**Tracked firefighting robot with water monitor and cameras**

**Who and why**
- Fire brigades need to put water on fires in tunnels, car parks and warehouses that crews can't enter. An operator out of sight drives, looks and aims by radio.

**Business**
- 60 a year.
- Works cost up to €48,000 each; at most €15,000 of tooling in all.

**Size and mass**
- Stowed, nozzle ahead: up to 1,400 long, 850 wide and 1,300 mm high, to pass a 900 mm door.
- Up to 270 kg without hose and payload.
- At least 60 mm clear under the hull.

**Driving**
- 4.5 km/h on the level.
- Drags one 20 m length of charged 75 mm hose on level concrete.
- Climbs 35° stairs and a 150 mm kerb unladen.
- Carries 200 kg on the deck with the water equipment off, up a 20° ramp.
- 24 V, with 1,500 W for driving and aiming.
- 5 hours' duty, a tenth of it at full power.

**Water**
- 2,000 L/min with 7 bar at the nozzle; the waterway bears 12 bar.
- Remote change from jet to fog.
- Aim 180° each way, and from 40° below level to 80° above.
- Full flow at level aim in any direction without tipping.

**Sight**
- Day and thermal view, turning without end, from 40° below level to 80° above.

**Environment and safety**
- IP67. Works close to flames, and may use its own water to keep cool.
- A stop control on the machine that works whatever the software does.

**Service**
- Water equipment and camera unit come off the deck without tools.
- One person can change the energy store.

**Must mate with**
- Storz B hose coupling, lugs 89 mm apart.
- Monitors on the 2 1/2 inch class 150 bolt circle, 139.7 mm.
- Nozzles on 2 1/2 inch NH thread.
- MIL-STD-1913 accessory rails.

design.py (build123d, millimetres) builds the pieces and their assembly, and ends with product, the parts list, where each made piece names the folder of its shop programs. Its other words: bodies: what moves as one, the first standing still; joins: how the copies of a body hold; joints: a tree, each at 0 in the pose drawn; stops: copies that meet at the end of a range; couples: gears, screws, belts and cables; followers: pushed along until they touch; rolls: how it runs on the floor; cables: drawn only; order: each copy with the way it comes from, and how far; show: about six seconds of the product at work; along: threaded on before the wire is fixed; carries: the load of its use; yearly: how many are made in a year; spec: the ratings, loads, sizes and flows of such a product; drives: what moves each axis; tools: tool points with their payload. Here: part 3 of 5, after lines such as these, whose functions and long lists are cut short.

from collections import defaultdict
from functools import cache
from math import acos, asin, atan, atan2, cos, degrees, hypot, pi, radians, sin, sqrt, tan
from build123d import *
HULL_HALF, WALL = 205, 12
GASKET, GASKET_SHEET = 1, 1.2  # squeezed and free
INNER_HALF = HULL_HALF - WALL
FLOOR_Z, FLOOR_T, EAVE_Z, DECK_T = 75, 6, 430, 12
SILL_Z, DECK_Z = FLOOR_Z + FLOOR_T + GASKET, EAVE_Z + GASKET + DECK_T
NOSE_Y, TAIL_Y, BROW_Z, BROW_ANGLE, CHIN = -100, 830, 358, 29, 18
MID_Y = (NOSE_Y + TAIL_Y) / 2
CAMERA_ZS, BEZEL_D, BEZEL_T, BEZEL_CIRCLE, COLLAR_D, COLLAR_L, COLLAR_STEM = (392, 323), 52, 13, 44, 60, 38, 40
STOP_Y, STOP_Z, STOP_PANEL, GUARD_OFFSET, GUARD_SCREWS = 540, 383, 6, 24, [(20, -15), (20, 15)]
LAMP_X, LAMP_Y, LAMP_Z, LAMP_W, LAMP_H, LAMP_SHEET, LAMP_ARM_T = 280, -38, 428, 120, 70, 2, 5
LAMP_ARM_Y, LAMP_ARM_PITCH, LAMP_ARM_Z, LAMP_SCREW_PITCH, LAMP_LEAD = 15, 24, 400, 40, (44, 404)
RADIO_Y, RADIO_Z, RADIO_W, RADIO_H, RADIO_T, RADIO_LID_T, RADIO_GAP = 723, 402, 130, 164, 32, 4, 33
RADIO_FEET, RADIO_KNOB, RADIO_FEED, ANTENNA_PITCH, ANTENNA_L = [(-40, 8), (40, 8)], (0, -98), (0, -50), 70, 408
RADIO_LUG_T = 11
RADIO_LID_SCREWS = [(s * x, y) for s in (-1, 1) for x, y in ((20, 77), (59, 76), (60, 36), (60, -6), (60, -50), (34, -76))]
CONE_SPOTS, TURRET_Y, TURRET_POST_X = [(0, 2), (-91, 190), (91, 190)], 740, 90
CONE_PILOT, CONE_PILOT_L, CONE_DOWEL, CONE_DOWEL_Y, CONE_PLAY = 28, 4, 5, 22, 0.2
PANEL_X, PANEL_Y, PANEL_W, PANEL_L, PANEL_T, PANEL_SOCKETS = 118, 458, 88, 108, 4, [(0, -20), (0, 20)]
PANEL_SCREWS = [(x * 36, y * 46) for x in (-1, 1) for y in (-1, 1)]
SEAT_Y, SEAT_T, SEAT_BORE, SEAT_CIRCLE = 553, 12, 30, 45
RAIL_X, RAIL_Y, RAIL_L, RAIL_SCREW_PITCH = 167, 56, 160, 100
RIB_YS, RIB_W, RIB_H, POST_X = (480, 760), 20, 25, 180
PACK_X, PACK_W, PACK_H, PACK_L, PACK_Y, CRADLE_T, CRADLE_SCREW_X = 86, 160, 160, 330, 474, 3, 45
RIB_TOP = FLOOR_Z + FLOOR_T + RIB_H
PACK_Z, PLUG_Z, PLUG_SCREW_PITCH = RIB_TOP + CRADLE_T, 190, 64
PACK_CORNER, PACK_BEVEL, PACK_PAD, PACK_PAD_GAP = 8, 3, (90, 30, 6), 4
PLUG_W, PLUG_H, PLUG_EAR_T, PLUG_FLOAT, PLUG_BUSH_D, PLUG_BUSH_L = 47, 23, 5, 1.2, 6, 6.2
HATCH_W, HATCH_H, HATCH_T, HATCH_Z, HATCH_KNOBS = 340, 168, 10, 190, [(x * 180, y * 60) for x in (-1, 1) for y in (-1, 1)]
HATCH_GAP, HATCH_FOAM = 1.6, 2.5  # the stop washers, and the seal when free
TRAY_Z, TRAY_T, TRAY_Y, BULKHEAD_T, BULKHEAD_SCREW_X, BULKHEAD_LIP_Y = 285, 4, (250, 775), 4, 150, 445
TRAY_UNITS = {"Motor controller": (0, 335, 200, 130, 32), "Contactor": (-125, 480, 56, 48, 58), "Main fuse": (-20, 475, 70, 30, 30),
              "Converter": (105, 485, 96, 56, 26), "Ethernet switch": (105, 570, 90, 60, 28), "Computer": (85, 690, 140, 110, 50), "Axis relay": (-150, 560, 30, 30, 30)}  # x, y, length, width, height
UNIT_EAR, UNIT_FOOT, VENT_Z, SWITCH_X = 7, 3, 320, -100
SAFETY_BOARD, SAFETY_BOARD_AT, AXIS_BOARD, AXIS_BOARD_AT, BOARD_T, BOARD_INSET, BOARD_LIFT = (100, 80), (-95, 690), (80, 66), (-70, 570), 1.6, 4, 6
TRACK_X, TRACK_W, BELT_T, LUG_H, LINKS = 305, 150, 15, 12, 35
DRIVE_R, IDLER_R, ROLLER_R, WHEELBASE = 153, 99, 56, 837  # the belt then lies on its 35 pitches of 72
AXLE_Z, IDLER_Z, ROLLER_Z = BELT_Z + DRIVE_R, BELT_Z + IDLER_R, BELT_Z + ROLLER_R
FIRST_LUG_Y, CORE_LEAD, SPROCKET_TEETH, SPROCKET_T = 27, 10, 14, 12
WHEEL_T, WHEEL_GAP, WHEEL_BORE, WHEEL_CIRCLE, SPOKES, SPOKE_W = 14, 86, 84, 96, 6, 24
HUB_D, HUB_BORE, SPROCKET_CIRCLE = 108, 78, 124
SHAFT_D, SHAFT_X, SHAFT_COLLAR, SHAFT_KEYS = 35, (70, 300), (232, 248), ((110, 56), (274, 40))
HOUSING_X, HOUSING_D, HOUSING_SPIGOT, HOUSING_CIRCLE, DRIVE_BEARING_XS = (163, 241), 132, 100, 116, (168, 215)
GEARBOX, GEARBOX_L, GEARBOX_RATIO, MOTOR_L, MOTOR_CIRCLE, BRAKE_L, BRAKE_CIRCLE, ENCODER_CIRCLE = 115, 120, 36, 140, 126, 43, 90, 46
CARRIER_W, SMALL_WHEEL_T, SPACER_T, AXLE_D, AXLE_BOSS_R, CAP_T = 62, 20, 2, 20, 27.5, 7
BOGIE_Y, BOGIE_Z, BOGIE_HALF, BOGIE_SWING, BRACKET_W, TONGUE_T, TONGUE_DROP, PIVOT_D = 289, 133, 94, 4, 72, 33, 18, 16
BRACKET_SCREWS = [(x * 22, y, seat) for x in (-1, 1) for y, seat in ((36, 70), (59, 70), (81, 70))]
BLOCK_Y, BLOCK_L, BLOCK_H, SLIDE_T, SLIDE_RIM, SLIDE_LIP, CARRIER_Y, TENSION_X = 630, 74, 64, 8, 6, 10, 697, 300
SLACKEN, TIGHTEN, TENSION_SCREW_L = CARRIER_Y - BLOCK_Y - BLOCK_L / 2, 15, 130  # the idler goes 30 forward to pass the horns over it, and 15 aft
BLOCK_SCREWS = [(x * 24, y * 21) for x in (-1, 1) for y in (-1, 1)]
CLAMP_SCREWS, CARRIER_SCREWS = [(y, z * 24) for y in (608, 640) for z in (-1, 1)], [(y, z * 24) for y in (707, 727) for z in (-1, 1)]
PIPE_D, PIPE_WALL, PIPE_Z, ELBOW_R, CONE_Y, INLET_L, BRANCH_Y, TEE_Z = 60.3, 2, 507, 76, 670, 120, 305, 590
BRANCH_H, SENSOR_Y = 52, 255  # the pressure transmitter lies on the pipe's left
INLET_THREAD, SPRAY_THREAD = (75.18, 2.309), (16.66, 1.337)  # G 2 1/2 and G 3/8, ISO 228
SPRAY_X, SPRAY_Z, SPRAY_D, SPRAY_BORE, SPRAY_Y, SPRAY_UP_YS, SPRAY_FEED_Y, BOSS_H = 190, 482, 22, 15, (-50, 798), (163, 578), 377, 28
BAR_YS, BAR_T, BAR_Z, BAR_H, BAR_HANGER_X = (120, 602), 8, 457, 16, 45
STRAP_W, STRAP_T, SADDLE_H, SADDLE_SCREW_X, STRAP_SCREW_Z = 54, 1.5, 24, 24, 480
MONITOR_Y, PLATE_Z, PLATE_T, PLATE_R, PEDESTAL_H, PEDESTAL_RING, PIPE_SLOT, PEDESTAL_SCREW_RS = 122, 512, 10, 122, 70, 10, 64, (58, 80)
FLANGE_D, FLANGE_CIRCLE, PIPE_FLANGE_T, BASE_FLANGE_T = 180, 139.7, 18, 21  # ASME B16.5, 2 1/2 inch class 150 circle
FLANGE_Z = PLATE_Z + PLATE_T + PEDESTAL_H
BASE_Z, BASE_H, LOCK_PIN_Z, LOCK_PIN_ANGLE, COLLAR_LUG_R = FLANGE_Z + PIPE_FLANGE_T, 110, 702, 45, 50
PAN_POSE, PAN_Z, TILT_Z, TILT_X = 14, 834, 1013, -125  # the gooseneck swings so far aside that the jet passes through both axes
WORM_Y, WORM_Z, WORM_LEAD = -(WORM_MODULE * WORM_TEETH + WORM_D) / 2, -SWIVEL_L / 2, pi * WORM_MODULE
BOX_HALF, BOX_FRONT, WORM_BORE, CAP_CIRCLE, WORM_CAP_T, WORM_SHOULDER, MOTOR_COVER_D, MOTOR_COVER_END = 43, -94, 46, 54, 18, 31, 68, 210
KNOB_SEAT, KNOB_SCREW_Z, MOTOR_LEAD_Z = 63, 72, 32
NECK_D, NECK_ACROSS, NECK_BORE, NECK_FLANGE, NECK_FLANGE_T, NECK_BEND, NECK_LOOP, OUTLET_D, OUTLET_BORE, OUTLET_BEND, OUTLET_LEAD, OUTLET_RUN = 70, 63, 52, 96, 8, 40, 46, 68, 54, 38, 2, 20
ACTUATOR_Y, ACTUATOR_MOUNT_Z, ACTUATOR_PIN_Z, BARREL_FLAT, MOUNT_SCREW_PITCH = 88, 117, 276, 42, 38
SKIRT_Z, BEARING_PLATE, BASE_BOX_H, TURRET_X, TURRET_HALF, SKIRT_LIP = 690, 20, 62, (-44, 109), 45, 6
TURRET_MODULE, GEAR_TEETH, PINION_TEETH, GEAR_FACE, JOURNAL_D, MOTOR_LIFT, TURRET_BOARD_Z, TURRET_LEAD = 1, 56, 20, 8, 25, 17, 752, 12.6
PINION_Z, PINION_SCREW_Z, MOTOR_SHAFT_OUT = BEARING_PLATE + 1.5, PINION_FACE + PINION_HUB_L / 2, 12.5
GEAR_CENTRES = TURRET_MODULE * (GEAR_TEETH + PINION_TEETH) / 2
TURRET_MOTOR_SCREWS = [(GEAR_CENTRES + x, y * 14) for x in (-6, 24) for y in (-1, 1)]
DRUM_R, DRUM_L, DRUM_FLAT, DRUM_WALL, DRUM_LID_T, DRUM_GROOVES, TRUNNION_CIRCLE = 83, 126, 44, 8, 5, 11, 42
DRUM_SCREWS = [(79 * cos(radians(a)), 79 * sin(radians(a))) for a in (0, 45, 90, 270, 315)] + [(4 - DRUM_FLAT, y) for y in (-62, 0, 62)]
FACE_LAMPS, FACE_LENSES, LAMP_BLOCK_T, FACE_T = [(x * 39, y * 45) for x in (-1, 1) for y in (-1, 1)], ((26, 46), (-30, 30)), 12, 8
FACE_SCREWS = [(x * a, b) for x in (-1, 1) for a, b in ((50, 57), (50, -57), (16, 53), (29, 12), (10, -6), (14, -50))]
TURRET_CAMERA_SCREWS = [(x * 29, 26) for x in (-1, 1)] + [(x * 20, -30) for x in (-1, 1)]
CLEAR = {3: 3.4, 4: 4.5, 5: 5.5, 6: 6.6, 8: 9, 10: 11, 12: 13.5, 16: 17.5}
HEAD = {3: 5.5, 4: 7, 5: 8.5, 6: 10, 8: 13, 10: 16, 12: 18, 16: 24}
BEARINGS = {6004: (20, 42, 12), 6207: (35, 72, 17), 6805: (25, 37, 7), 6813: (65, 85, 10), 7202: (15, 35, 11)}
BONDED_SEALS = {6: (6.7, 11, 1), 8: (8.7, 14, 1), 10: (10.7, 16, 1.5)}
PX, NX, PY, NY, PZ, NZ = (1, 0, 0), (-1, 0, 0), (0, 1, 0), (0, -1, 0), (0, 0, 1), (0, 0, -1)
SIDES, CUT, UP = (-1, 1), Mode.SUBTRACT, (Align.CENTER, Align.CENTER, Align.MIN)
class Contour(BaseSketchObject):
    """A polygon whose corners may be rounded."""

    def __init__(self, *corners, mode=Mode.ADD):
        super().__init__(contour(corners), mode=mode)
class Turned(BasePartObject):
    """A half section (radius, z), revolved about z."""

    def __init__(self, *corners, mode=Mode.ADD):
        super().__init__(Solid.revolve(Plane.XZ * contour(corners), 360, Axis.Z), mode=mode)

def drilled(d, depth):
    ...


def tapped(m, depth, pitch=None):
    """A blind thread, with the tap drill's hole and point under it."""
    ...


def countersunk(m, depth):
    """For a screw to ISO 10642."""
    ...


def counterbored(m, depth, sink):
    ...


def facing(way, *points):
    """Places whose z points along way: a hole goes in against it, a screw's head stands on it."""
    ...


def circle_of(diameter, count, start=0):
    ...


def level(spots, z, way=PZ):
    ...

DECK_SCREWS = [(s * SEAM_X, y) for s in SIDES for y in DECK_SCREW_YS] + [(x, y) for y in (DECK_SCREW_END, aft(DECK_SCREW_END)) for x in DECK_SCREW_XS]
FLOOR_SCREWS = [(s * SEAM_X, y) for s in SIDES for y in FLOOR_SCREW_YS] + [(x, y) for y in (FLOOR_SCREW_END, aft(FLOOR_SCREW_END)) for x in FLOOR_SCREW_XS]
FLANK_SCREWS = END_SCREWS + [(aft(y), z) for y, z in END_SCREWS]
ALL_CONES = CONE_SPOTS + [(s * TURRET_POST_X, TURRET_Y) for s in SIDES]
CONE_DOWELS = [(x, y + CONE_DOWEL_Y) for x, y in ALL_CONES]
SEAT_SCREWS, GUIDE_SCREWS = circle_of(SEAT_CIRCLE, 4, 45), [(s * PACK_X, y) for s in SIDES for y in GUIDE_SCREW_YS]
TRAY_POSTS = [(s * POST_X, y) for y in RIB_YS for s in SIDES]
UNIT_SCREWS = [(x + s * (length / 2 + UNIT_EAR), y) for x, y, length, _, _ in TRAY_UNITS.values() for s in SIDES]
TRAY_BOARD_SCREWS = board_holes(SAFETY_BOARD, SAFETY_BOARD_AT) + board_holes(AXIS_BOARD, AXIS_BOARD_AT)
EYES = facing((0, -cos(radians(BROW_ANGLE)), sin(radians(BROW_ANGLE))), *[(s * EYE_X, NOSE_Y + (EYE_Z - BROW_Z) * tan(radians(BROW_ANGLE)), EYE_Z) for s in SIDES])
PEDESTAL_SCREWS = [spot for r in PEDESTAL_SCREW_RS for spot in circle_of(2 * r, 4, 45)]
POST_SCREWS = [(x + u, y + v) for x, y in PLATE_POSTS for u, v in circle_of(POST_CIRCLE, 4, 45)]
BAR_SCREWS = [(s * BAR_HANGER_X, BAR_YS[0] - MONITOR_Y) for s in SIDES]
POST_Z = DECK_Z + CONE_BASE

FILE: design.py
def drum_outline(inset):
    """The camera head seen along its axis; it looks along -x."""
    with BuildSketch() as outline:
        Circle(DRUM_R - inset)
        with Locations((inset - DRUM_FLAT, 0)):
            Rectangle(DRUM_R, 2 * DRUM_R, align=(Align.MAX, Align.CENTER), mode=CUT)
        if inset:
            fillet(outline.vertices().group_by(Axis.X)[0], 9.5)
    return outline.sketch


FACE = Plane((-DRUM_FLAT, 0, 0), PZ, NX).location  # on the drum's flat: y up, z along the view


def make_camera_drum():
    with BuildPart() as drum:
        extrude(drum_outline(0), amount=DRUM_L / 2, both=True)
        extrude(drum_outline(DRUM_WALL), amount=DRUM_L / 2, both=True, mode=CUT)
        with Locations([(0, 0, 10 * (k - DRUM_GROOVES // 2)) for k in range(DRUM_GROOVES)]):
            Turned((DRUM_R - 1, -1), (DRUM_R + 1, -1), (DRUM_R + 1, 1), (DRUM_R - 1, 1), mode=CUT)
        with Locations(level(DRUM_SCREWS, DRUM_L / 2), level(DRUM_SCREWS, -DRUM_L / 2, NZ)):
            tapped(3, 7)
        with Locations(FACE):
            for y, d in FACE_LENSES:
                with Locations((0, y)):
                    drilled(d - 4, DRUM_WALL)
            with Locations(FACE_LAMPS):
                drilled(CLEAR[4], DRUM_WALL)
            with Locations(FACE_SCREWS):
                drilled(3, DRUM_WALL + 3)
            with Locations(TURRET_CAMERA_SCREWS):
                countersunk(3, DRUM_WALL)
    return drum.part


def drum_lid(driven):
    with BuildPart() as lid:
        extrude(drum_outline(0), amount=DRUM_LID_T)
        with Locations(level(DRUM_SCREWS, DRUM_LID_T)):
            countersunk(3, DRUM_LID_T)
        if driven:
            with Locations((0, 0, DRUM_LID_T)):
                drilled(TURRET_LEAD, DRUM_LID_T)
                with Locations(circle_of(TRUNNION_CIRCLE, 4, 45)):
                    drilled(CLEAR[4], DRUM_LID_T)
    return lid.part


def make_drum_lid():
    return drum_lid(driven=False)


def make_trunnion_lid():
    return drum_lid(driven=True)


def face_outline():
    """Four lobes for the lamps round the two lenses."""
    with BuildSketch() as outline:
        Contour((40, -56), (40, -28), (27, -24), (27, -8), (38, 10), (40, 58), (-40, 58), (-38, 10), (-27, -8), (-27, -24), (-40, -28), (-40, -56))
        with Locations(FACE_LAMPS):
            Circle(21)
        offset(amount=7.5, kind=Kind.ARC)
        offset(amount=-7.5, kind=Kind.ARC)
    return outline.sketch


def make_lamp_block():
    with BuildPart() as block:
        extrude(face_outline(), amount=LAMP_BLOCK_T)
        with Locations(level(FACE_LAMPS, LAMP_BLOCK_T)):
            drilled(24.5, LAMP_BLOCK_T)
        for y, d in FACE_LENSES:
            with Locations((0, y, LAMP_BLOCK_T)):
                drilled(d - 2, LAMP_BLOCK_T)
                drilled(d + 3, 3)
        with Locations(level(FACE_SCREWS, LAMP_BLOCK_T)):
            drilled(CLEAR[3], LAMP_BLOCK_T)
    return block.part


def make_face_bezel():
    with BuildPart() as bezel:
        extrude(face_outline(), amount=FACE_T)
        for spots, d in ((FACE_LAMPS, 19), *[([(0, y)], d - 2) for y, d in FACE_LENSES]):
            with Locations(level(spots, FACE_T)):
                Turned((0, 0), (d / 2 + 2, 0), (d / 2, -2), (d / 2, -FACE_T), (0, -FACE_T), mode=CUT)
        with Locations(level(FACE_SCREWS, FACE_T)):
            countersunk(3, FACE_T)
    return bezel.part


# ---------------------------------------------------------------- Bought parts, drawn simply to their sizes

def ring(inner, outer, start, end):
    with BuildPart() as part:
        Turned((inner / 2, start), (outer / 2, start), (outer / 2, end), (inner / 2, end))
    return part.part


def hexagon(flats, start, end, mode=Mode.ADD):
    with BuildSketch(Plane.XY.offset(start)) as section:
        RegularPolygon(flats / 2, 6, major_radius=False)
    extrude(section.sketch, amount=end - start, mode=mode)


@cache
def screw(name):
    """A screw by its catalogue name, such as ISO4762 M4x12."""
    kind, (m, length) = name.split()[0], map(int, name.split()[1][1:].split("x"))
    r, cap = m / 2, HEAD[m] / 2
    head, top, key = {"ISO4762": ([(r, 0), (cap, 0), (cap, 0.9 * m), (cap - 0.1 * m, m)], m, 0.8 * m),
                      "ISO7380": ([(r, 0), (0.875 * m, 0), (0.875 * m, 0.4 * m, 0.25 * m), (0.4 * m, 0.55 * m)], 0.55 * m, 0.6 * m),
                      "ISO10642": ([(r, -0.62 * m), (1.12 * m, 0)], 0, 0.6 * m), "ISO4026": ([(r, 0)], 0, 0.5 * m), "ISO4017": ([(r, 0)], 0, 1.5 * m)}[kind]
    with BuildPart() as part:
        Turned((0, -length), (0.4 * m, -length), (r, 0.1 * m - length), *head, (0, top))
        if kind == "ISO4017":
            hexagon(key, 0, 0.625 * m)
        else:
            hexagon(key, top - 0.4 * m, top, CUT)
    return part.part


def nut(m, flats, height):
    with BuildPart() as part:
        hexagon(flats, 0, height)
        Cylinder(m / 2, height, align=UP, mode=CUT)
    return part.part


def inner_ring(size):
    bore, outside, width = BEARINGS[size]
    return ring(bore, bore + 0.32 * (outside - bore), 0, width)


def outer_ring(size):
    bore, outside, width = BEARINGS[size]
    return ring(bore + 0.32 * (outside - bore) + 0.6, outside, 0, width)


def o_ring(bore, cord):
    with BuildPart() as part:
        Torus((bore + cord) / 2, cord / 2)
    return part.part


def circlip(groove, outside, thickness):
    """DIN 471."""
    with BuildPart() as clip:
        add(ring(groove, outside, 0, thickness))
        Box(outside, 0.12 * groove, thickness, align=(Align.MAX, Align.CENTER, Align.MIN), mode=CUT)
    return clip.part


def parallel_key(width, height, length):
    """DIN 6885 A: its length along z, its height along x."""
    with BuildPart() as key:
        with BuildSketch(Plane.YZ):
            SlotOverall(length, width, rotation=90)
        extrude(amount=height)
    return key.part


def threads(d, pitch, starts, way, length, male=False):
    return [{"male": male, "d": d, "pitch": pitch, "from": list(p), "to": [a + b * length for a, b in zip(p, way)]} for p in starts]


def make_gearbox():
    """Right-angle planetary gearbox: z outward along its hollow output, x toward the motor."""
    half = GEARBOX / 2
    with BuildPart() as case:
        with BuildSketch():
            RectangleRounded(GEARBOX, GEARBOX, 8)
        extrude(amount=half, both=True)
        Cylinder(39.97, half + 3, align=UP)
        with BuildSketch(Plane.YZ):
            Circle(50)
        extrude(amount=GEARBOX_L - 14)
        with BuildSketch(Plane.YZ.offset(GEARBOX_L - 14)):
            RectangleRounded(110, 110, 8)
        extrude(amount=14)
        Cylinder(25.2, 2 * GEARBOX, mode=CUT)
        with Locations((0, 0, -32)):
            Cylinder(45.2, 20.4, mode=CUT)
        with Locations(facing(PX, (GEARBOX_L, 0, 0))):
            drilled(40.4, GEARBOX_L)
            drilled(60.04, 4)
        with Locations(facing(PX, (GEARBOX_L - 30, 0, 0))):
            Cylinder(35.2, 20.4, mode=CUT)
        with Locations(facing(PX, *[(GEARBOX_L, y, z) for y, z in circle_of(MOTOR_CIRCLE, 4, 45)])):
            drilled(6, 14)
        with Locations(level(circle_of(HOUSING_CIRCLE, 4, 45), half)):
            drilled(8, 17)
    return case.part


def make_gearbox_output():
    with BuildPart() as sleeve:
        add(ring(SHAFT_D + 0.02, 50, -GEARBOX / 2, GEARBOX / 2 + 2))
        add(ring(48, 90, -42, -22))
        Box(SHAFT_D / 2 + 3.3, 10, 2 * GEARBOX, align=(Align.MIN, Align.CENTER, Align.CENTER), mode=CUT)
    return sleeve.part


def make_gearbox_input():
    """z = 0 is the motor's flange."""
    with BuildPart() as shaft:
        Turned((0, 25.3 - GEARBOX_L), (20, 25.3 - GEARBOX_L), (20, -40), (35, -40), (35, -20), (20, -20), (20, -5), (7, -5), (7, -32), (0, -32))
        Box(9.3, 5, 32, align=(Align.MIN, Align.CENTER, Align.MAX), mode=CUT)
    return shaft.part


def make_motor_stator():
    with BuildPart() as stator:
        Turned((7.3, -3), (30, -3), (30, 0), (50, 0), (50, 22), (48, 22), (48, MOTOR_L - 22), (50, MOTOR_L - 22), (50, MOTOR_L), (7.3, MOTOR_L), (7.3, MOTOR_L - 15), (30.5, MOTOR_L - 15), (30.5, 15), (7.3, 15))
        with BuildSketch():
            RectangleRounded(110, 110, 8)
            Circle(40, mode=CUT)
            with Locations(circle_of(MOTOR_CIRCLE, 4, 45)):
                Circle(CLEAR[6] / 2, mode=CUT)
        extrude(amount=10)
        with Locations(level(circle_of(BRAKE_CIRCLE, 3), MOTOR_L)):
            drilled(5, 14)
    return stator.part


def make_motor_rotor():
    with BuildPart() as rotor:
        Turned((0, -30), (7, -30), (7, 16), (30, 16), (30, MOTOR_L - 16), (7, MOTOR_L - 16), (7, MOTOR_L + BRAKE_L + 14), (0, MOTOR_L + BRAKE_L + 14))
        for z, length in ((-28, 22), (MOTOR_L + 6, 8)):  # its keys, for the gearbox and the brake
            with Locations((0, 0, z)):
                Box(9, 5, length, align=(Align.MIN, Align.CENTER, Align.MIN))
    return rotor.part


def make_brake():
    with BuildPart() as brake:
        Turned((10, 0), (52, 0), (52, 6), (51, 6), (51, 16), (52, 16), (52, BRAKE_L), (8, BRAKE_L), (8, 14.3), (39, 14.3), (39, 5.7), (10, 5.7))
        with Locations(level(circle_of(BRAKE_CIRCLE, 3), BRAKE_L)):
            drilled(CLEAR[5], BRAKE_L)
        with Locations(level(circle_of(ENCODER_CIRCLE, 2, 90), BRAKE_L)):
            drilled(3, 8)
    return brake.part


def make_brake_disc():
    with BuildPart() as disc:
        add(ring(14.02, 77, 6, 14))
        Box(9.3, 5, 14, align=(Align.MIN, Align.CENTER, Align.MIN), mode=CUT)
    return disc.part


def make_encoder():
    with BuildPart() as encoder:
        Turned((7.5, 0), (27, 0), (27, 4), (19, 4), (19, 24), (0, 24), (0, 16), (7.5, 16))
        with Locations(level(circle_of(ENCODER_CIRCLE, 2, 90), 4)):
            drilled(CLEAR[3], 4)
    return encoder.part


def make_battery_pack():
    """y runs aft from the socket's end; the hatch's pad presses its handle."""
    with BuildPart() as pack:
        with BuildSketch(Plane.XZ):
            RectangleRounded(PACK_W, PACK_H, PACK_CORNER, align=(Align.CENTER, Align.MIN))
        extrude(amount=-PACK_L)
        with Locations((0, 0, PLUG_Z - PACK_Z)):
            Box(PLUG_W + 0.2, 24.2, PLUG_H + 0.2, mode=CUT)
        chamfer(pack.faces().sort_by(Axis.Y)[0].outer_wire().edges(), PACK_BEVEL)
        chamfer(pack.faces().sort_by(Axis.Y)[0].inner_wires()[0].edges(), 1.5)
        with BuildSketch(Plane.XY.offset(PACK_H / 2)):
            with Locations((0, PACK_L)):
                RectangleRounded(110, 2 * (TAIL_Y + HATCH_GAP - PACK_PAD_GAP - PACK_Y - PACK_L), 10)
                Rectangle(90, 32, mode=CUT)
        extrude(amount=8, both=True)
    return pack.part


def make_pack_plug():
    """Blind-mate plug: z = 0 lies on the bulkhead, where it floats on two bushes; its nose leads it into the pack."""
    with BuildPart() as plug:
        Box(80, 32, PLUG_EAR_T, align=UP)
        with Locations((0, 0, -20)):
            Box(PLUG_W, PLUG_H, 42, align=UP)
        chamfer(plug.faces().sort_by(Axis.Z)[0].edges(), 2)
        with Locations([(s * PLUG_SCREW_PITCH / 2, 0, PLUG_EAR_T) for s in SIDES]):
            drilled(PLUG_BUSH_D + 2 * PLUG_FLOAT, PLUG_EAR_T)
    return plug.part


def make_plug_bush():
    r, bore, under = PLUG_BUSH_D / 2, CLEAR[4] / 2, PLUG_EAR_T + 0.2
    return revolved((bore, 0), (r, 0), (r, under), (6, under), (6, PLUG_BUSH_L), (bore, PLUG_BUSH_L))


def tray_unit(name, fins=0):
    """A cased unit on a foot with two ears."""
    _, _, length, width, height = TRAY_UNITS[name]
    with BuildPart() as unit:
        with BuildSketch():
            RectangleRounded(length, width, 3)
        extrude(amount=height)
        Box(length + 4 * UNIT_EAR - 2, min(width, 24), UNIT_FOOT, align=UP)
        with Locations([(s * (length / 2 + UNIT_EAR), 0, UNIT_FOOT) for s in SIDES]):
            drilled(CLEAR[4], UNIT_FOOT)
        if fins:
            with Locations((0, 0, height)), GridLocations(length / (fins + 1), 1, fins, 1):
                Box(length / (fins + 1) / 2, width, 12, mode=CUT)
        else:
            with Locations((0, -width / 2, height * 0.6)), GridLocations(length / 3, 1, 2, 1):
                Box(length / 5, 12, height / 3, mode=CUT)
    return unit.part


def make_eye_bolt():
    """DIN 580 M10."""
    with BuildPart() as eye:
        Turned((0, -17), (5, -17), (5, 0), (12.5, 0), (12.5, 3), (7, 9), (0, 9))
        with Locations((0, 0, 23)):
            Torus(17.5, 4.8, rotation=(0, 90, 0))
    return eye.part


def make_accessory_rail():
    """MIL-STD-1913: 21.2 wide, slots of 5.2 at a pitch of 10; y along it."""
    with BuildPart() as rail:
        with BuildSketch(Plane.XZ):
            Contour((-7.8, 0), (7.8, 0), (7.8, 4), (10.6, 6.8), (7.8, 10), (-7.8, 10), (-10.6, 6.8), (-7.8, 4))
        extrude(amount=RAIL_L / 2, both=True)
        with Locations((0, 0, 10)), GridLocations(1, 10, 1, RAIL_L // 10 - 1):
            Box(22, 5.2, 6, mode=CUT)
        with Locations([(0, s * RAIL_SCREW_PITCH / 2, 10) for s in SIDES]):
            counterbored(4, 10, 5)
    return rail.part


def revolved(*corners):
    with BuildPart() as part:
        Turned(*corners)
    return part.part


def make_nose_camera():
    return revolved((0, -42), (15.5, -42), (15.5, 0), (18, 0), (18, 6), (9, 6), (7, 3), (0, 4))


def make_stop_button():
    return revolved((0, -48), (10, -48), (10, -26), (11, -26), (11, 0), (15, 0), (15, 8), (9, 8), (9, 13), (18, 13), (18, 24, 5), (0, 26))


def make_lamp():
    """Twin LED lamp with a round back, in the guard's coordinates."""
    with BuildPart() as lamp:
        with BuildSketch(Plane.YZ):
            Contour((6, LAMP_SHEET), (64, LAMP_SHEET), (64, 10), (82, 30, 16), (66, 64, 24), (6, 66))
        extrude(amount=LAMP_W / 2 - 3, both=True)
        with Locations([(s * (LAMP_W / 2 - 3), 44, 46) for s in SIDES]):
            Box(3, 76, 3, mode=CUT)  # the crease along each cheek
        with Locations(facing(NY, *[(s * 20, 6, LAMP_H / 2) for s in SIDES])):
            drilled(38, 4)
        with Locations(facing(NZ, *[(s * LAMP_SCREW_PITCH / 2, LAMP_ARM_Y - LAMP_Y, LAMP_SHEET) for s in SIDES])):
            drilled(6, 13)
    return lamp.part


def make_antenna():
    return revolved((0, -10), (6, -10), (6, 0), (8.5, 0), (8.5, 80), (6.8, 82), (6.5, ANTENNA_L - 6), (7.5, ANTENNA_L - 5), (7.5, ANTENNA_L - 2), (0, ANTENNA_L))


def make_radio_module():
    with BuildPart() as module:
        with BuildSketch():
            RectangleRounded(90, 44, 3)
        extrude(amount=18)
    return module.part


def knob_screw(m, length, d, height):
    """A mushroom knob with a fluted rim, on a stud."""
    with BuildPart() as knob:
        Turned((0, -length), (m / 2, -length), (m / 2, 0), (d / 4.4, 0), (d / 4.4, 0.6 * height, 2), (d / 2, 0.65 * height), (d / 2, height, 0.2 * height), (0, height))
        with Locations(level(circle_of(1.16 * d, 6), height)):
            drilled(0.26 * d, height / 2)
    return knob.part


def make_feed_elbow():
    """Long-radius butt-weld elbow, in the yz plane; its upper end is the origin."""
    with BuildPart() as elbow:
        with BuildSketch():
            Circle(PIPE_D / 2)
            Circle(PIPE_D / 2 - PIPE_WALL, mode=CUT)
        revolve(axis=Axis((0, ELBOW_R, 0), PX), revolution_arc=90)
    return elbow.part


def make_hose_coupling():
    """Storz B, DIN 14308, for 75 mm hose: two claws, 89 apart."""
    r = INLET_THREAD[0] / 2
    with BuildPart() as coupling:
        Turned((r, 0), (44, 0), (44, 22), (63, 28), (63, 48), (32.5, 48), (32.5, 20), (r, 20))
        with Locations([(0, s * 49.5, 48) for s in SIDES]):
            Box(28, 10, 14, align=UP)
    return coupling.part

def pipe_stud():
    """The G 3/8 stud of a fitting, under z = 0."""
    Turned((0, -9), (SPRAY_THREAD[0] / 2, -9), (SPRAY_THREAD[0] / 2, 0), (0, 0))


def make_spray_head():
    with BuildPart() as head:
        pipe_stud()
        hexagon(24, 0, 6)
        Turned((0, 6), (11, 6), (11, 9), (7, 13), (0, 13))
        Turned((0, -9), (5, -9), (5, 6), (1.2, 10), (1.2, 13), (0, 13), mode=CUT)
    return head.part


def make_hose_tail():
    with BuildPart() as tail:
        pipe_stud()
        hexagon(19, 0, 7)
        Cylinder(9.5, 26, align=UP)
        Cylinder(5, 60, mode=CUT)
    return tail.part


def make_pressure_sensor():
    with BuildPart() as sensor:
        pipe_stud()
        hexagon(22, 0, 8)
        Turned((0, 8), (9.5, 8), (9.5, 32), (5, 36), (5, 42), (0, 42))
    return sensor.part


def make_branch_tee():
    run = TEE_Z - PIPE_Z - BRANCH_H
    with BuildPart() as tee:
        pipe_stud()
        hexagon(22, 0, 8)
        Cylinder(10, run, align=UP)
        with Locations((0, 0, run)):
            Cylinder(11, 60, rotation=(0, 90, 0))
            Cylinder(5.5, 60, rotation=(0, 90, 0), mode=CUT)
        with Locations((0, 0, run)):
            drilled(10, run + 9)
        with Locations([p for s in SIDES for p in facing((s, 0, 0), (s * 30, 0, run))]):
            drilled(SPRAY_THREAD[0], 11)
    return tee.part


VALVE_STEM = facing(PY, (0, 11, 18))[0]


def make_ball_valve():
    with BuildPart() as valve:
        pipe_stud()
        hexagon(22, 0, 30)
        Cylinder(9.5, 46, align=UP)
        Cylinder(5, 100, mode=CUT)
        with Locations(VALVE_STEM):
            Turned((0, 0), (2.55, 0), (2.55, -2.9), (3.55, -2.9), (3.55, -5.1), (0, -5.1), mode=CUT)
    return valve.part


def make_valve_handle():
    with BuildPart() as handle:
        with BuildSketch(Plane.YZ):
            Contour((11.2, 8), (24, 10, 2), (26, 36, 2), (14, 36), (11.2, 28))
        extrude(amount=5, both=True)
        with Locations(VALVE_STEM):
            Turned((0, 1), (2.5, 1), (2.5, -3), (3.5, -3), (3.5, -5), (0, -5))
    return handle.part


def make_pull_pin():
    """Index plunger; its tip enters the pan spigot."""
    with BuildPart() as pin:
        Turned((0, -17), (4, -17), (4, -11), (6, -11), (6, 5), (9, 5), (9, 12), (7, 12), (7, 23, 4), (20, 26), (20, 28), (0, 31))
        hexagon(19, 0, 5)
    return pin.part


def make_hand_wheel():
    """z = 0 meets the shoulder of the worm's shaft."""
    with BuildPart() as wheel:
        Turned((6.02, 0), (17, 0), (17, 35), (37, 35), (37, 27), (42, 27), (42, 44, 4), (0, 44), (0, 25), (6.02, 25))
        with BuildSketch(Plane.XZ) as rib:
            Contour((15, 14), (18, 14), (38, 32), (38, 36), (15, 36))
        web = extrude(rib.sketch, amount=2.5, both=True, mode=Mode.PRIVATE)
        with PolarLocations(0, 6, 30):
            add(web)
        with Locations(facing(PX, (17, 0, KNOB_SCREW_Z - KNOB_SEAT))):
            drilled(5, 12)
    return wheel.part


def make_swivel_motor():
    """Planetary gearmotor, in the worm cap's coordinates."""
    z = WORM_CAP_T
    with BuildPart() as motor:
        Turned((6.2, z), (31, z), (31, z + 4), (21, z + 4), (21, z + 52), (20, z + 52), (20, z + 123), (16, z + 123), (16, z + 133), (0, z + 133), (0, z + 20), (9.2, z + 20), (9.2, z + 13.6), (6.2, z + 13.6))
        with Locations(level(circle_of(CAP_CIRCLE, 4, 45), z + 4)):
            drilled(CLEAR[4], 4)
    return motor.part


def make_swivel_motor_shaft():
    with BuildPart() as shaft:
        with Locations((0, 0, WORM_CAP_T)):
            Cylinder(6, 19.8, align=UP)
            Box(4.9, 10, 10, align=(Align.CENTER, Align.CENTER, Align.MAX))
        with Locations((0, 0, WORM_CAP_T + 13.8)):
            Cylinder(9, 6, align=UP)
    return shaft.part


def make_actuator():
    """Linear actuator, in the nozzle's coordinates, with its motor on the far side."""
    with BuildPart() as case:
        with BuildSketch(Plane.XY.offset(88)):
            with Locations((0, ACTUATOR_Y)):
                RectangleRounded(60, 58, 20)
        extrude(amount=118)
        with BuildSketch(Plane.XY.offset(104)):
            with Locations((34, ACTUATOR_Y + 8)):
                RectangleRounded(44, 60, 8)
        extrude(amount=100)
        with BuildSketch(Plane((36, ACTUATOR_Y + 34, 154), PX, PY)):
            RectangleRounded(46, 106, 4)  # the motor's lid
        extrude(amount=5)
        with Locations([(x, ACTUATOR_Y + y, 206) for x, y in circle_of(52, 4, 45)]):
            Cylinder(2.75, 2, align=UP)  # the end cap's screws
        with Locations((0, ACTUATOR_Y, 62)):
            Cylinder(17, 26, align=UP)
            with PolarLocations(17, 6):
                Cylinder(3.5, 22, align=UP, mode=CUT)
        for z in (104, 192):
            with BuildSketch(Plane.XY.offset(z)):
                with Locations((0, ACTUATOR_Y)):
                    RectangleRounded(61, 59, 20.5)
            extrude(amount=-2)
        with Locations((4, BARREL_FLAT + 4.5, ACTUATOR_MOUNT_Z)):
            Box(8, 14, 22, align=(Align.CENTER, Align.MIN, Align.CENTER))
        with Locations(facing(PX, (8, BARREL_FLAT + 9, ACTUATOR_MOUNT_Z))):
            drilled(CLEAR[5], 8)
        with Locations((0, ACTUATOR_Y, 206)):
            drilled(24.2, 50)
    return case.part


def make_actuator_rod():
    with BuildPart() as rod:
        with Locations((0, ACTUATOR_Y)):
            Turned((0, 156), (12, 156), (12, 262), (13, 262), (13, 288), (11, 290), (0, 290))
        with Locations(facing(PY, (0, 74, ACTUATOR_PIN_Z))):
            Cylinder(6, 29, align=UP)
            Cylinder(CLEAR[6] / 2, 29, align=UP, mode=CUT)
    return rod.part


def make_turret_motor():
    """Worm gearmotor, in a bearing plate's coordinates."""
    z = BEARING_PLATE + MOTOR_LIFT
    with BuildPart() as motor:
        with Locations((GEAR_CENTRES + 8, 0, z)):
            Box(46, 35, 20, align=UP)
        with Locations(facing(PX, (GEAR_CENTRES + 31, 0, z + 10))):
            Cylinder(12, 31, align=UP)
        with Locations(level(TURRET_MOTOR_SCREWS, z + 20)):
            drilled(CLEAR[3], 20)
        with Locations(facing(NZ, (GEAR_CENTRES, 0, z))):
            drilled(6.2, 12)
    return motor.part


def make_turret_motor_shaft():
    """With its 2 mm key; z = 0 is its free end."""
    with BuildPart() as shaft:
        Cylinder(3, MOTOR_SHAFT_OUT + 11.8, align=UP)
        Box(3.9, 2, GEAR_FACE + 1, align=(Align.MIN, Align.CENTER, Align.MIN))
    return shaft.part


def turret_camera(lens, body, length, pitch):
    """z = 0 lies on the drum's front wall."""
    with BuildPart() as camera:
        Box(pitch + 8, body - 10, 5, align=(Align.CENTER, Align.CENTER, Align.MAX))
        Box(body, body, length, align=(Align.CENTER, Align.CENTER, Align.MAX))
        Cylinder(lens / 2, 7, align=UP)
        with Locations([(s * pitch / 2, 0) for s in SIDES]):
            drilled(3, 5)
    return camera.part


def make_cable_gland():
    with BuildPart() as gland:
        Turned((3.2, -8), (6, -8), (6, 5.5), (8.35, 5.5), (8.35, 16), (7.95, 17.1), (6, 22), (3.2, 22))
        hexagon(15, 0, 3.5)
        Cylinder(3.2, 44, mode=CUT)
    return gland.part


def bonded_seal(m):
    bore, outside, thickness = BONDED_SEALS[m]
    return ring(bore, outside, 0, thickness)


def make_turret_plug():
    return revolved((0, -8), (5, -8), (5, 0), (7, 0), (7, 16), (9, 16), (9, 44), (6.5, 46), (6.5, 50), (9.5, 52), (9.5, 84), (7, 86), (0, 86))


# ---------------------------------------------------------------- Where each copy stands, and what it moves with

PLACES, BODIES = defaultdict(list), defaultdict(list)


def place(name, body, *spots):
    for spot in spots:
        PLACES[name].append(spot)
        BODIES[body].append(f"{name}-{len(PLACES[name])}")


def frame(origin, x, z):
    return Plane(origin, x, z).location


def on(base, spots, z, way=PZ):
    return [base * spot for spot in level(spots, z, way)]


def place_sealed(name, m, *spots):
    """Screws through clearance holes in the hull's skin, each on a bonded seal."""
    place(f"{name.partition(',')[0]} seal", "hull", *spots)
    place(name, "hull", *[spot * Pos(0, 0, BONDED_SEALS[m][2]) for spot in spots])


def place_bearing(size, outer_body, inner_body, *spots):
    place(f"Outer ring {size}", outer_body, *spots)
    place(f"Inner ring {size}", inner_body, *spots)


HOME, DECK, TRAY = Location(), Pos(0, 0, DECK_Z), Pos(0, 0, TRAY_Z + TRAY_T)
TAIL, HATCH = Pos(0, 2 * MID_Y) * Rot(0, 0, 180), frame((0, TAIL_Y, HATCH_Z), NX, PY)
RADIO = frame((-HULL_HALF - RADIO_GAP, RADIO_Y, RADIO_Z), NY, NX)
STOP = frame((-HULL_HALF, STOP_Y, STOP_Z), NY, NX)
SUNK = (GASKET - GASKET_SHEET) / 2  # a gasket is drawn free, amid the gap that squeezes it
NOSE_CAMERAS, NOSE_WINDOWS = ("Driving camera", "Infrared camera"), ("Camera window", "Infrared window")
SIDE_NAMES = {-1: "right", 1: "left"}


def place_hull():
    place("Floor", "hull", Pos(0, 0, FLOOR_Z))
    place("Floor gasket", "hull", Pos(0, 0, SILL_Z - GASKET + SUNK))
    place("Floor screw", "hull", *level(FLOOR_SCREWS, FLOOR_Z, NZ))
    place("Right side plate", "hull", frame((-INNER_HALF, 0, 0), PY, PX))
    place("Left side plate", "hull", frame((INNER_HALF, 0, 0), PY, PX))
    place("Nose", "hull", HOME)
    place("Tail", "hull", TAIL)
    place("Flank screw", "hull", *[p for s in SIDES for p in facing((s, 0, 0), *[(s * HULL_HALF, y, z) for y, z in FLANK_SCREWS])])
    place("Deck gasket", "hull", Pos(0, 0, EAVE_Z + SUNK))
    place("Deck", "hull", Pos(0, 0, EAVE_Z + GASKET))
    place("Deck screw", "hull", *level(DECK_SCREWS, DECK_Z))
    place("Module cone", "hull", *level(ALL_CONES, DECK_Z))
    place("Cone dowel", "hull", *level(CONE_DOWELS, DECK_Z - CONE_DOWEL))
    place_sealed("Cone screw, thread lock", 10, *level(ALL_CONES, DECK_Z - DECK_T, NZ))
    place("Pipe seat", "hull", DECK * Pos(0, SEAT_Y))
    place("Seat screw, thread lock", "hull", *on(DECK * Pos(0, SEAT_Y), SEAT_SCREWS, SEAT_T))
    place("Eye bolt", "hull", *[Pos(eye.position) * Rot(90 - BROW_ANGLE, 0, 0) for eye in EYES])
    place("Pressure vent", "hull", *facing(PY, (0, TAIL_Y, VENT_Z)))
    place("Power switch", "hull", *facing(PY, (SWITCH_X, TAIL_Y, VENT_Z)))
    place("Camera collar", "hull", frame((0, NOSE_Y, CAMERA_ZS[0]), PX, NY))
    for z, camera, window in zip(CAMERA_ZS, NOSE_CAMERAS, NOSE_WINDOWS):
        port = frame((0, NOSE_Y, z), PX, NY)
        place(camera, "hull", port)
        place(window, "hull", port * Pos(0, 0, 6))
        place("Camera bezel", "hull", port)
        place("Bezel screw", "hull", *on(port, circle_of(BEZEL_CIRCLE, 6), BEZEL_T))
    for s in SIDES:
        panel, lamp, arm = DECK * Pos(s * PANEL_X, PANEL_Y, GASKET - PANEL_T), Pos(s * LAMP_X, LAMP_Y, LAMP_Z), frame((s * HULL_HALF, LAMP_ARM_Y, LAMP_Z), (s, 0, 0), PZ)
        place("Socket panel", "hull", panel)
        place("Panel gasket", "hull", panel * Pos(0, 0, SUNK - GASKET))
        place("Panel screw, thread lock", "hull", *on(panel, PANEL_SCREWS, PANEL_T))
        place("Deck socket", "hull", *on(panel, PANEL_SOCKETS, PANEL_T))
        place("Socket nut", "hull", *on(panel, PANEL_SOCKETS, 0, NZ))
        place("Accessory rail", "hull", DECK * Pos(s * RAIL_X, RAIL_Y))
        place("Rail screw, thread lock", "hull", *on(DECK, [(s * RAIL_X, RAIL_Y + e * RAIL_SCREW_PITCH / 2) for e in SIDES], 5))
        place("Lamp bracket", "hull", arm)
        place("Lamp bracket screw, thread lock", "hull", *facing((s, 0, 0), *[(s * (HULL_HALF + LAMP_ARM_T), LAMP_ARM_Y + e * LAMP_ARM_PITCH / 2, LAMP_ARM_Z) for e in SIDES]))
        place("Lamp guard", "hull", lamp)
        place("Lamp", "hull", lamp)
        place("Lamp lens", "hull", *[lamp * p for p in facing(NY, *[(e * 20, 10, LAMP_H / 2) for e in SIDES])])
        place("Lamp screw", "hull", *level([(s * LAMP_X + e * LAMP_SCREW_PITCH / 2, LAMP_ARM_Y) for e in SIDES], LAMP_Z - LAMP_ARM_T, NZ))
        guard = STOP * Rot(0, 0, 90 - 90 * s) * Pos(GUARD_OFFSET, 0)
        place("Stop guard", "hull", guard)
        place("Guard screw, thread lock", "hull", *on(guard, GUARD_SCREWS, 7))
        place("Antenna", "hull", *[RADIO * p for p in facing(PY, (s * ANTENNA_PITCH / 2, RADIO_H / 2, 18))])
        place("Pack cradle", "hull", Pos(s * PACK_X, RIB_YS[0], RIB_TOP))
        place("Cradle screw", "hull", *level([(s * PACK_X + e * CRADLE_SCREW_X, y) for e in SIDES for y in RIB_YS], PACK_Z))
        place("Battery pack", "hull", Pos(s * PACK_X, PACK_Y, PACK_Z))
        place("Pack guide", "hull", Pos(s * PACK_X, 0, TRAY_Z))
        plug = frame((s * PACK_X, RIB_YS[0] - RIB_W / 2 - BULKHEAD_T, PLUG_Z), PX, NY)
        place("Pack plug", "hull", plug)
        for name, z in (("Plug bush", 0), ("Plug screw", PLUG_BUSH_L)):
            place(name, "hull", *on(plug, [(e * PLUG_SCREW_PITCH / 2, 0) for e in SIDES], z))
        place("Pack pad", "hull", frame((s * PACK_X, TAIL_Y + HATCH_GAP - PACK_PAD[2], PACK_Z + PACK_H / 2), NX, PY))
        place("Bulkhead screw", "hull", *facing(NY, (s * BULKHEAD_SCREW_X, RIB_YS[0] - RIB_W / 2 - BULKHEAD_T, RIB_TOP - RIB_H / 2)))
        place("Lip screw", "hull", TRAY * Pos(s * BULKHEAD_SCREW_X, BULKHEAD_LIP_Y))
    place("Module plug", "hull", *on(DECK * Pos(PANEL_X, PANEL_Y), PANEL_SOCKETS, GASKET + 4))
    place("Stop button", "hull", STOP)
    place("Stop button nut", "hull", STOP * Pos(0, 0, -STOP_PANEL - 5))
    place("Radio box", "hull", RADIO)
    place("Radio spacer", "hull", *on(RADIO, [*RADIO_FEET, RADIO_KNOB, RADIO_FEED], -RADIO_GAP))
    place_sealed("Radio screw, thread lock", 6, *on(RADIO, RADIO_FEET, 4))
    place("Radio knob", "hull", *on(RADIO, [RADIO_KNOB], RADIO_LUG_T))
    place("Radio module", "hull", RADIO * Pos(0, 42, 4))
    place("Radio gasket", "hull", RADIO * Pos(0, 0, RADIO_T + SUNK))
    place("Radio lid", "hull", RADIO * Pos(0, 0, RADIO_T + GASKET))
    place("Radio lid screw", "hull", *on(RADIO, RADIO_LID_SCREWS, RADIO_T + GASKET + RADIO_LID_T))
    place("Hatch gasket", "hull", HATCH * Pos(0, 0, (HATCH_GAP - HATCH_FOAM) / 2))
    place("Hatch washer", "hull", *on(HATCH, HATCH_KNOBS, 0))
    place("Hatch", "hull", HATCH * Pos(0, 0, HATCH_GAP))
    place("Hatch knob", "hull", *on(HATCH, HATCH_KNOBS, HATCH_GAP + HATCH_T))
    place("Floor rib", "hull", *[Pos(0, y, RIB_TOP - RIB_H) for y in RIB_YS])
    place_sealed("Rib screw, thread lock", 6, *level(TRAY_POSTS, FLOOR_Z, NZ))
    place("Tray post", "hull", *level(TRAY_POSTS, RIB_TOP))
    place("Bulkhead", "hull", Pos(0, RIB_YS[0] - RIB_W / 2))
    place("Electronics tray", "hull", Pos(0, 0, TRAY_Z))
    place("Tray screw", "hull", *on(TRAY, TRAY_POSTS, 0))
    place("Guide screw", "hull", *on(TRAY, GUIDE_SCREWS, 0))
    for name, (x, y, *_) in TRAY_UNITS.items():
        place(name, "hull", TRAY * Pos(x, y))
    place("Unit screw, thread lock", "hull", *on(TRAY, UNIT_SCREWS, UNIT_FOOT))
    place("Safety board", "hull", TRAY * Pos(*SAFETY_BOARD_AT, BOARD_LIFT))
    place("Axis board", "hull", TRAY * Pos(*AXIS_BOARD_AT, BOARD_LIFT))
    place("Board spacer", "hull", *on(TRAY, TRAY_BOARD_SCREWS, 0))
    place("Board screw", "hull", *on(TRAY, TRAY_BOARD_SCREWS, BOARD_LIFT + BOARD_T))


def place_wheel_pair(wheel, carrier, body, centre):
    """A live axle in two bearings, with a wheel clamped on each end."""
    place("Wheel axle", body, centre)
    for end in (centre, centre * Rot(180, 0, 0)):
        place_bearing(6004, carrier, body, end * Pos(0, 0, CARRIER_W / 2 - BEARINGS[6004][2]))
        for name, thickness in (("Wheel spacer", CARRIER_W / 2), (wheel, SPACER_T), ("Axle cap", SMALL_WHEEL_T), ("Axle screw, thread lock", CAP_T)):
            end *= Pos(0, 0, thickness)
            place(name, body, end)


def place_side(s):
    side, out = SIDE_NAMES[s], (s, 0, 0)
    flank = lambda x, y, z: frame((s * x, y, z), PY, out)
    upright = lambda x, y, z: frame((s * x, y, z), (0, s, 0), out)
    axle, hub, drive, rotor = flank(0, 0, AXLE_Z), flank(TRACK_X, 0, AXLE_Z), f"{side} drive", f"{side} rotor"
    place("Track", "hull", Pos(s * TRACK_X, 0, 0))
    place("Bearing housing", "hull", axle)
    place("Housing seal", "hull", axle * Pos(0, 0, INNER_HALF + 6.1))
    place_sealed("Housing screw", 8, *on(axle, circle_of(HOUSING_CIRCLE, 4), HULL_HALF))
    place_sealed("Gearbox screw", 8, *on(axle, circle_of(HOUSING_CIRCLE, 4, 45), HULL_HALF))
    place_bearing(6207, "hull", drive, *[axle * Pos(0, 0, x) for x in DRIVE_BEARING_XS])
    place("Shaft seal", "hull", axle * Pos(0, 0, SHAFT_COLLAR[0] + 1))
    place("Drive shaft", drive, axle)
    place("Shaft circlip", drive, axle * Pos(0, 0, DRIVE_BEARING_XS[0] - 1.6))
    for name, (x, _) in zip(("Gearbox key", "Hub key"), SHAFT_KEYS):
        place(name, drive, axle * Pos(SHAFT_D / 2 - 5, 0, x))
    gearbox = flank(HOUSING_X[0] - GEARBOX / 2, 0, AXLE_Z)
    motor = gearbox * frame((GEARBOX_L, 0, 0), PY, PX)
    brake = motor * Pos(0, 0, MOTOR_L)
    place("Gearbox", "hull", gearbox)
    place("Gearbox output", drive, gearbox)
    place("Gearbox input", rotor, motor)
    place("Motor stator", "hull", motor)
    place("Motor rotor", rotor, motor)
    place("Motor screw", "hull", *on(motor, circle_of(MOTOR_CIRCLE, 4, 45), 10))
    place("Brake", "hull", brake)
    place("Brake disc", rotor, brake)
    place("Brake screw", "hull", *on(brake, circle_of(BRAKE_CIRCLE, 3), BRAKE_L))
    place("Encoder", "hull", brake * Pos(0, 0, BRAKE_L))
    place("Encoder screw", "hull", *on(brake, circle_of(ENCODER_CIRCLE, 2, 90), BRAKE_L + 4))
    place("Wheel hub", drive, hub)
    place("Hub washer", drive, axle * Pos(0, 0, SHAFT_X[1] + 1))
    place("Hub screw, thread lock", drive, axle * Pos(0, 0, SHAFT_X[1] + 7))
    place("Sprocket", drive, frame((s * TRACK_X, 0, AXLE_Z), PY, PX))
    place("Sprocket screw, thread lock", drive, *on(hub, circle_of(SPROCKET_CIRCLE, SPOKES), SPROCKET_T / 2))
    for face in (hub, hub * Rot(180, 0, 0)):
        place("Drive wheel", drive, face * Pos(0, 0, WHEEL_GAP / 2))
        place("Wheel screw, thread lock", drive, *on(face, circle_of(WHEEL_CIRCLE, SPOKES), WHEEL_GAP / 2 + WHEEL_T))

    bracket, pivot, bogie = upright(HULL_HALF, BOGIE_Y, BOGIE_Z), upright(TRACK_X, BOGIE_Y, BOGIE_Z), f"{side} bogie"
    place("Bogie bracket", "hull", bracket)
    place("Bracket screw, thread lock", "hull", *[bracket * Pos(*spot) for spot in BRACKET_SCREWS])
    place("Pivot bush", "hull", pivot * Pos(0, 0, -TONGUE_T / 2), pivot * Pos(0, 0, TONGUE_T / 2 - 15))
    place("Rocker", bogie, pivot)
    place("Bogie pin", bogie, pivot)
    place("Pin circlip", bogie, pivot * Pos(0, 0, -CARRIER_W / 2 - 1.05))
    for e, which in ((-1, "front"), (1, "rear")):
        place_wheel_pair("Roller", bogie, f"{side} {which} rollers", flank(TRACK_X, BOGIE_Y + e * BOGIE_HALF, ROLLER_Z))

    block, slide = flank(HULL_HALF, BLOCK_Y, IDLER_Z), flank(TRACK_X + CARRIER_W / 2 - SLIDE_T, BLOCK_Y, IDLER_Z)
    place("Tension block", "hull", block)
    place_sealed("Block screw", 10, *on(block, BLOCK_SCREWS, -WALL, NZ))
    place("Tension plate", "hull", slide)
    place("Slide screw, thread lock", "hull", *on(slide, [(y - BLOCK_Y, z) for y, z in CLAMP_SCREWS + CARRIER_SCREWS], SLIDE_T))
    place("Idler carrier", "hull", flank(TRACK_X, WHEELBASE, IDLER_Z))
    place("Tension screw", "hull", *facing(NY, (s * TENSION_X, CARRIER_Y - TENSION_SCREW_L, IDLER_Z)))
    place("Tension nut", "hull", *facing(NY, (s * TENSION_X, BLOCK_Y - BLOCK_L / 2, IDLER_Z)))
    place_wheel_pair("Idler wheel", "hull", f"{side} idler", flank(TRACK_X, WHEELBASE, IDLER_Z) * Rot(0, 0, s * 88))


def place_pipework():
    plate, saddle = Pos(0, MONITOR_Y, PLATE_Z), frame((0, BAR_YS[1], PIPE_Z), NX, PY)
    flange = Pos(0, MONITOR_Y, FLANGE_Z)
    place("Monitor post", "hull", *level(CONE_SPOTS, POST_Z))
    place("Lock nut", "hull", *level(CONE_SPOTS, POST_Z))
    place("Monitor plate", "hull", plate)
    place("Post screw", "hull", *on(plate, POST_SCREWS, PLATE_T))
    place("Pedestal", "hull", plate * Pos(0, 0, PLATE_T))
    place("Pedestal screw", "hull", *on(plate, PEDESTAL_SCREWS, 0, NZ))
    place("Pipe flange", "hull", flange)
    place("Flange seal", "hull", flange * Pos(0, 0, PIPE_FLANGE_T - 1.15))
    *ahead, behind = circle_of(FLANGE_CIRCLE, 4, 180)
    place("Flange bolt", "hull", *on(flange, ahead, -PEDESTAL_RING, NZ), *on(flange, [behind], PIPE_FLANGE_T + BASE_FLANGE_T))
    place("Flange nut", "hull", *on(flange, ahead, PIPE_FLANGE_T + BASE_FLANGE_T), *on(flange, [behind], 0, NZ))
    place("Feed elbow", "hull", Pos(0, MONITOR_Y, PIPE_Z + ELBOW_R))
    place("Feed pipe", "hull", frame((0, MONITOR_Y + ELBOW_R, PIPE_Z), NX, PY))
    place("Inlet cone", "hull", frame((0, CONE_Y, PIPE_Z), NX, PY))
    place("Hose coupling", "hull", frame((0, CONE_Y + INLET_L - 20, PIPE_Z), NX, PY))
    branch, tapping = Pos(0, BRANCH_Y, PIPE_Z), Pos(0, SENSOR_Y, PIPE_Z) * Rot(0, 90, 0)
    place("Branch boss", "hull", branch, tapping)
    place("Branch tee", "hull", branch * Pos(0, 0, BRANCH_H))
    place("Pressure sensor", "hull", tapping * Pos(0, 0, BRANCH_H))
    place("Front cross bar", "hull", frame((0, BAR_YS[0], 0), NX, PY))
    place("Rear cross bar", "hull", frame((0, BAR_YS[1], 0), NX, PY))
    place("Hanger screw", "hull", *on(plate, BAR_SCREWS, PLATE_T))
    place("Pipe saddle", "hull", saddle)
    place("Pipe strap", "hull", saddle)
    for s in SIDES:
        x, valve = s * SPRAY_X, frame((s * 30, BRANCH_Y, TEE_Z), (0, s, 0), (s, 0, 0))
        bosses = [Pos(x, y, SPRAY_Z) for y in SPRAY_UP_YS] + [Pos(x, SPRAY_FEED_Y, SPRAY_Z) * Rot(0, e * s * 90, 0) for e in (1, -1)]
        place("Ball valve", "hull", valve)
        place("Valve handle", f"{SIDE_NAMES[s]} valve handle", valve)
        place("Spray rail", "hull", frame((x, SPRAY_Y[0], SPRAY_Z), NX, PY))
        place("Spray boss", "hull", *bosses)
        place("Spray head", "hull", *[boss * Pos(0, 0, BOSS_H) for boss in bosses[:3]])
        place("End spray head", "hull", *facing(NY, (x, SPRAY_Y[0], SPRAY_Z)), *facing(PY, (x, SPRAY_Y[1], SPRAY_Z)))
        place("Hose tail", "hull", bosses[3] * Pos(0, 0, BOSS_H))
        place("Rail set screw", "hull", *level([(x, y) for y in BAR_YS], SPRAY_Z + SPRAY_D / 2 + 6))
        place("Saddle screw", "hull", *facing(NZ, (s * SADDLE_SCREW_X, BAR_YS[1], BAR_Z)))
        place("Strap screw", "hull", *facing((s, 0, 0), *[(s * (PIPE_D / 2 + STRAP_T), BAR_YS[1] + e * 16, STRAP_SCREW_Z) for e in SIDES]))


MONITOR, BASE_TOP = Pos(0, MONITOR_Y) * Rot(0, 0, PAN_POSE), Pos(0, MONITOR_Y, BASE_Z + BASE_H)
PAN, TILT, NOZZLE = MONITOR * Pos(0, 0, PAN_Z), MONITOR * frame((TILT_X, 0, TILT_Z), NZ, NX), MONITOR * frame((0, -OUTLET_RUN, TILT_Z), PX, NY)


def worm_frame(swivel, knob):
    return swivel * frame((0, WORM_Y, WORM_Z), PY, (knob, 0, 0))


def motor_frame(swivel, knob):
    return swivel * frame((-knob * BOX_HALF, WORM_Y, WORM_Z), (0, -knob, 0), (-knob, 0, 0))
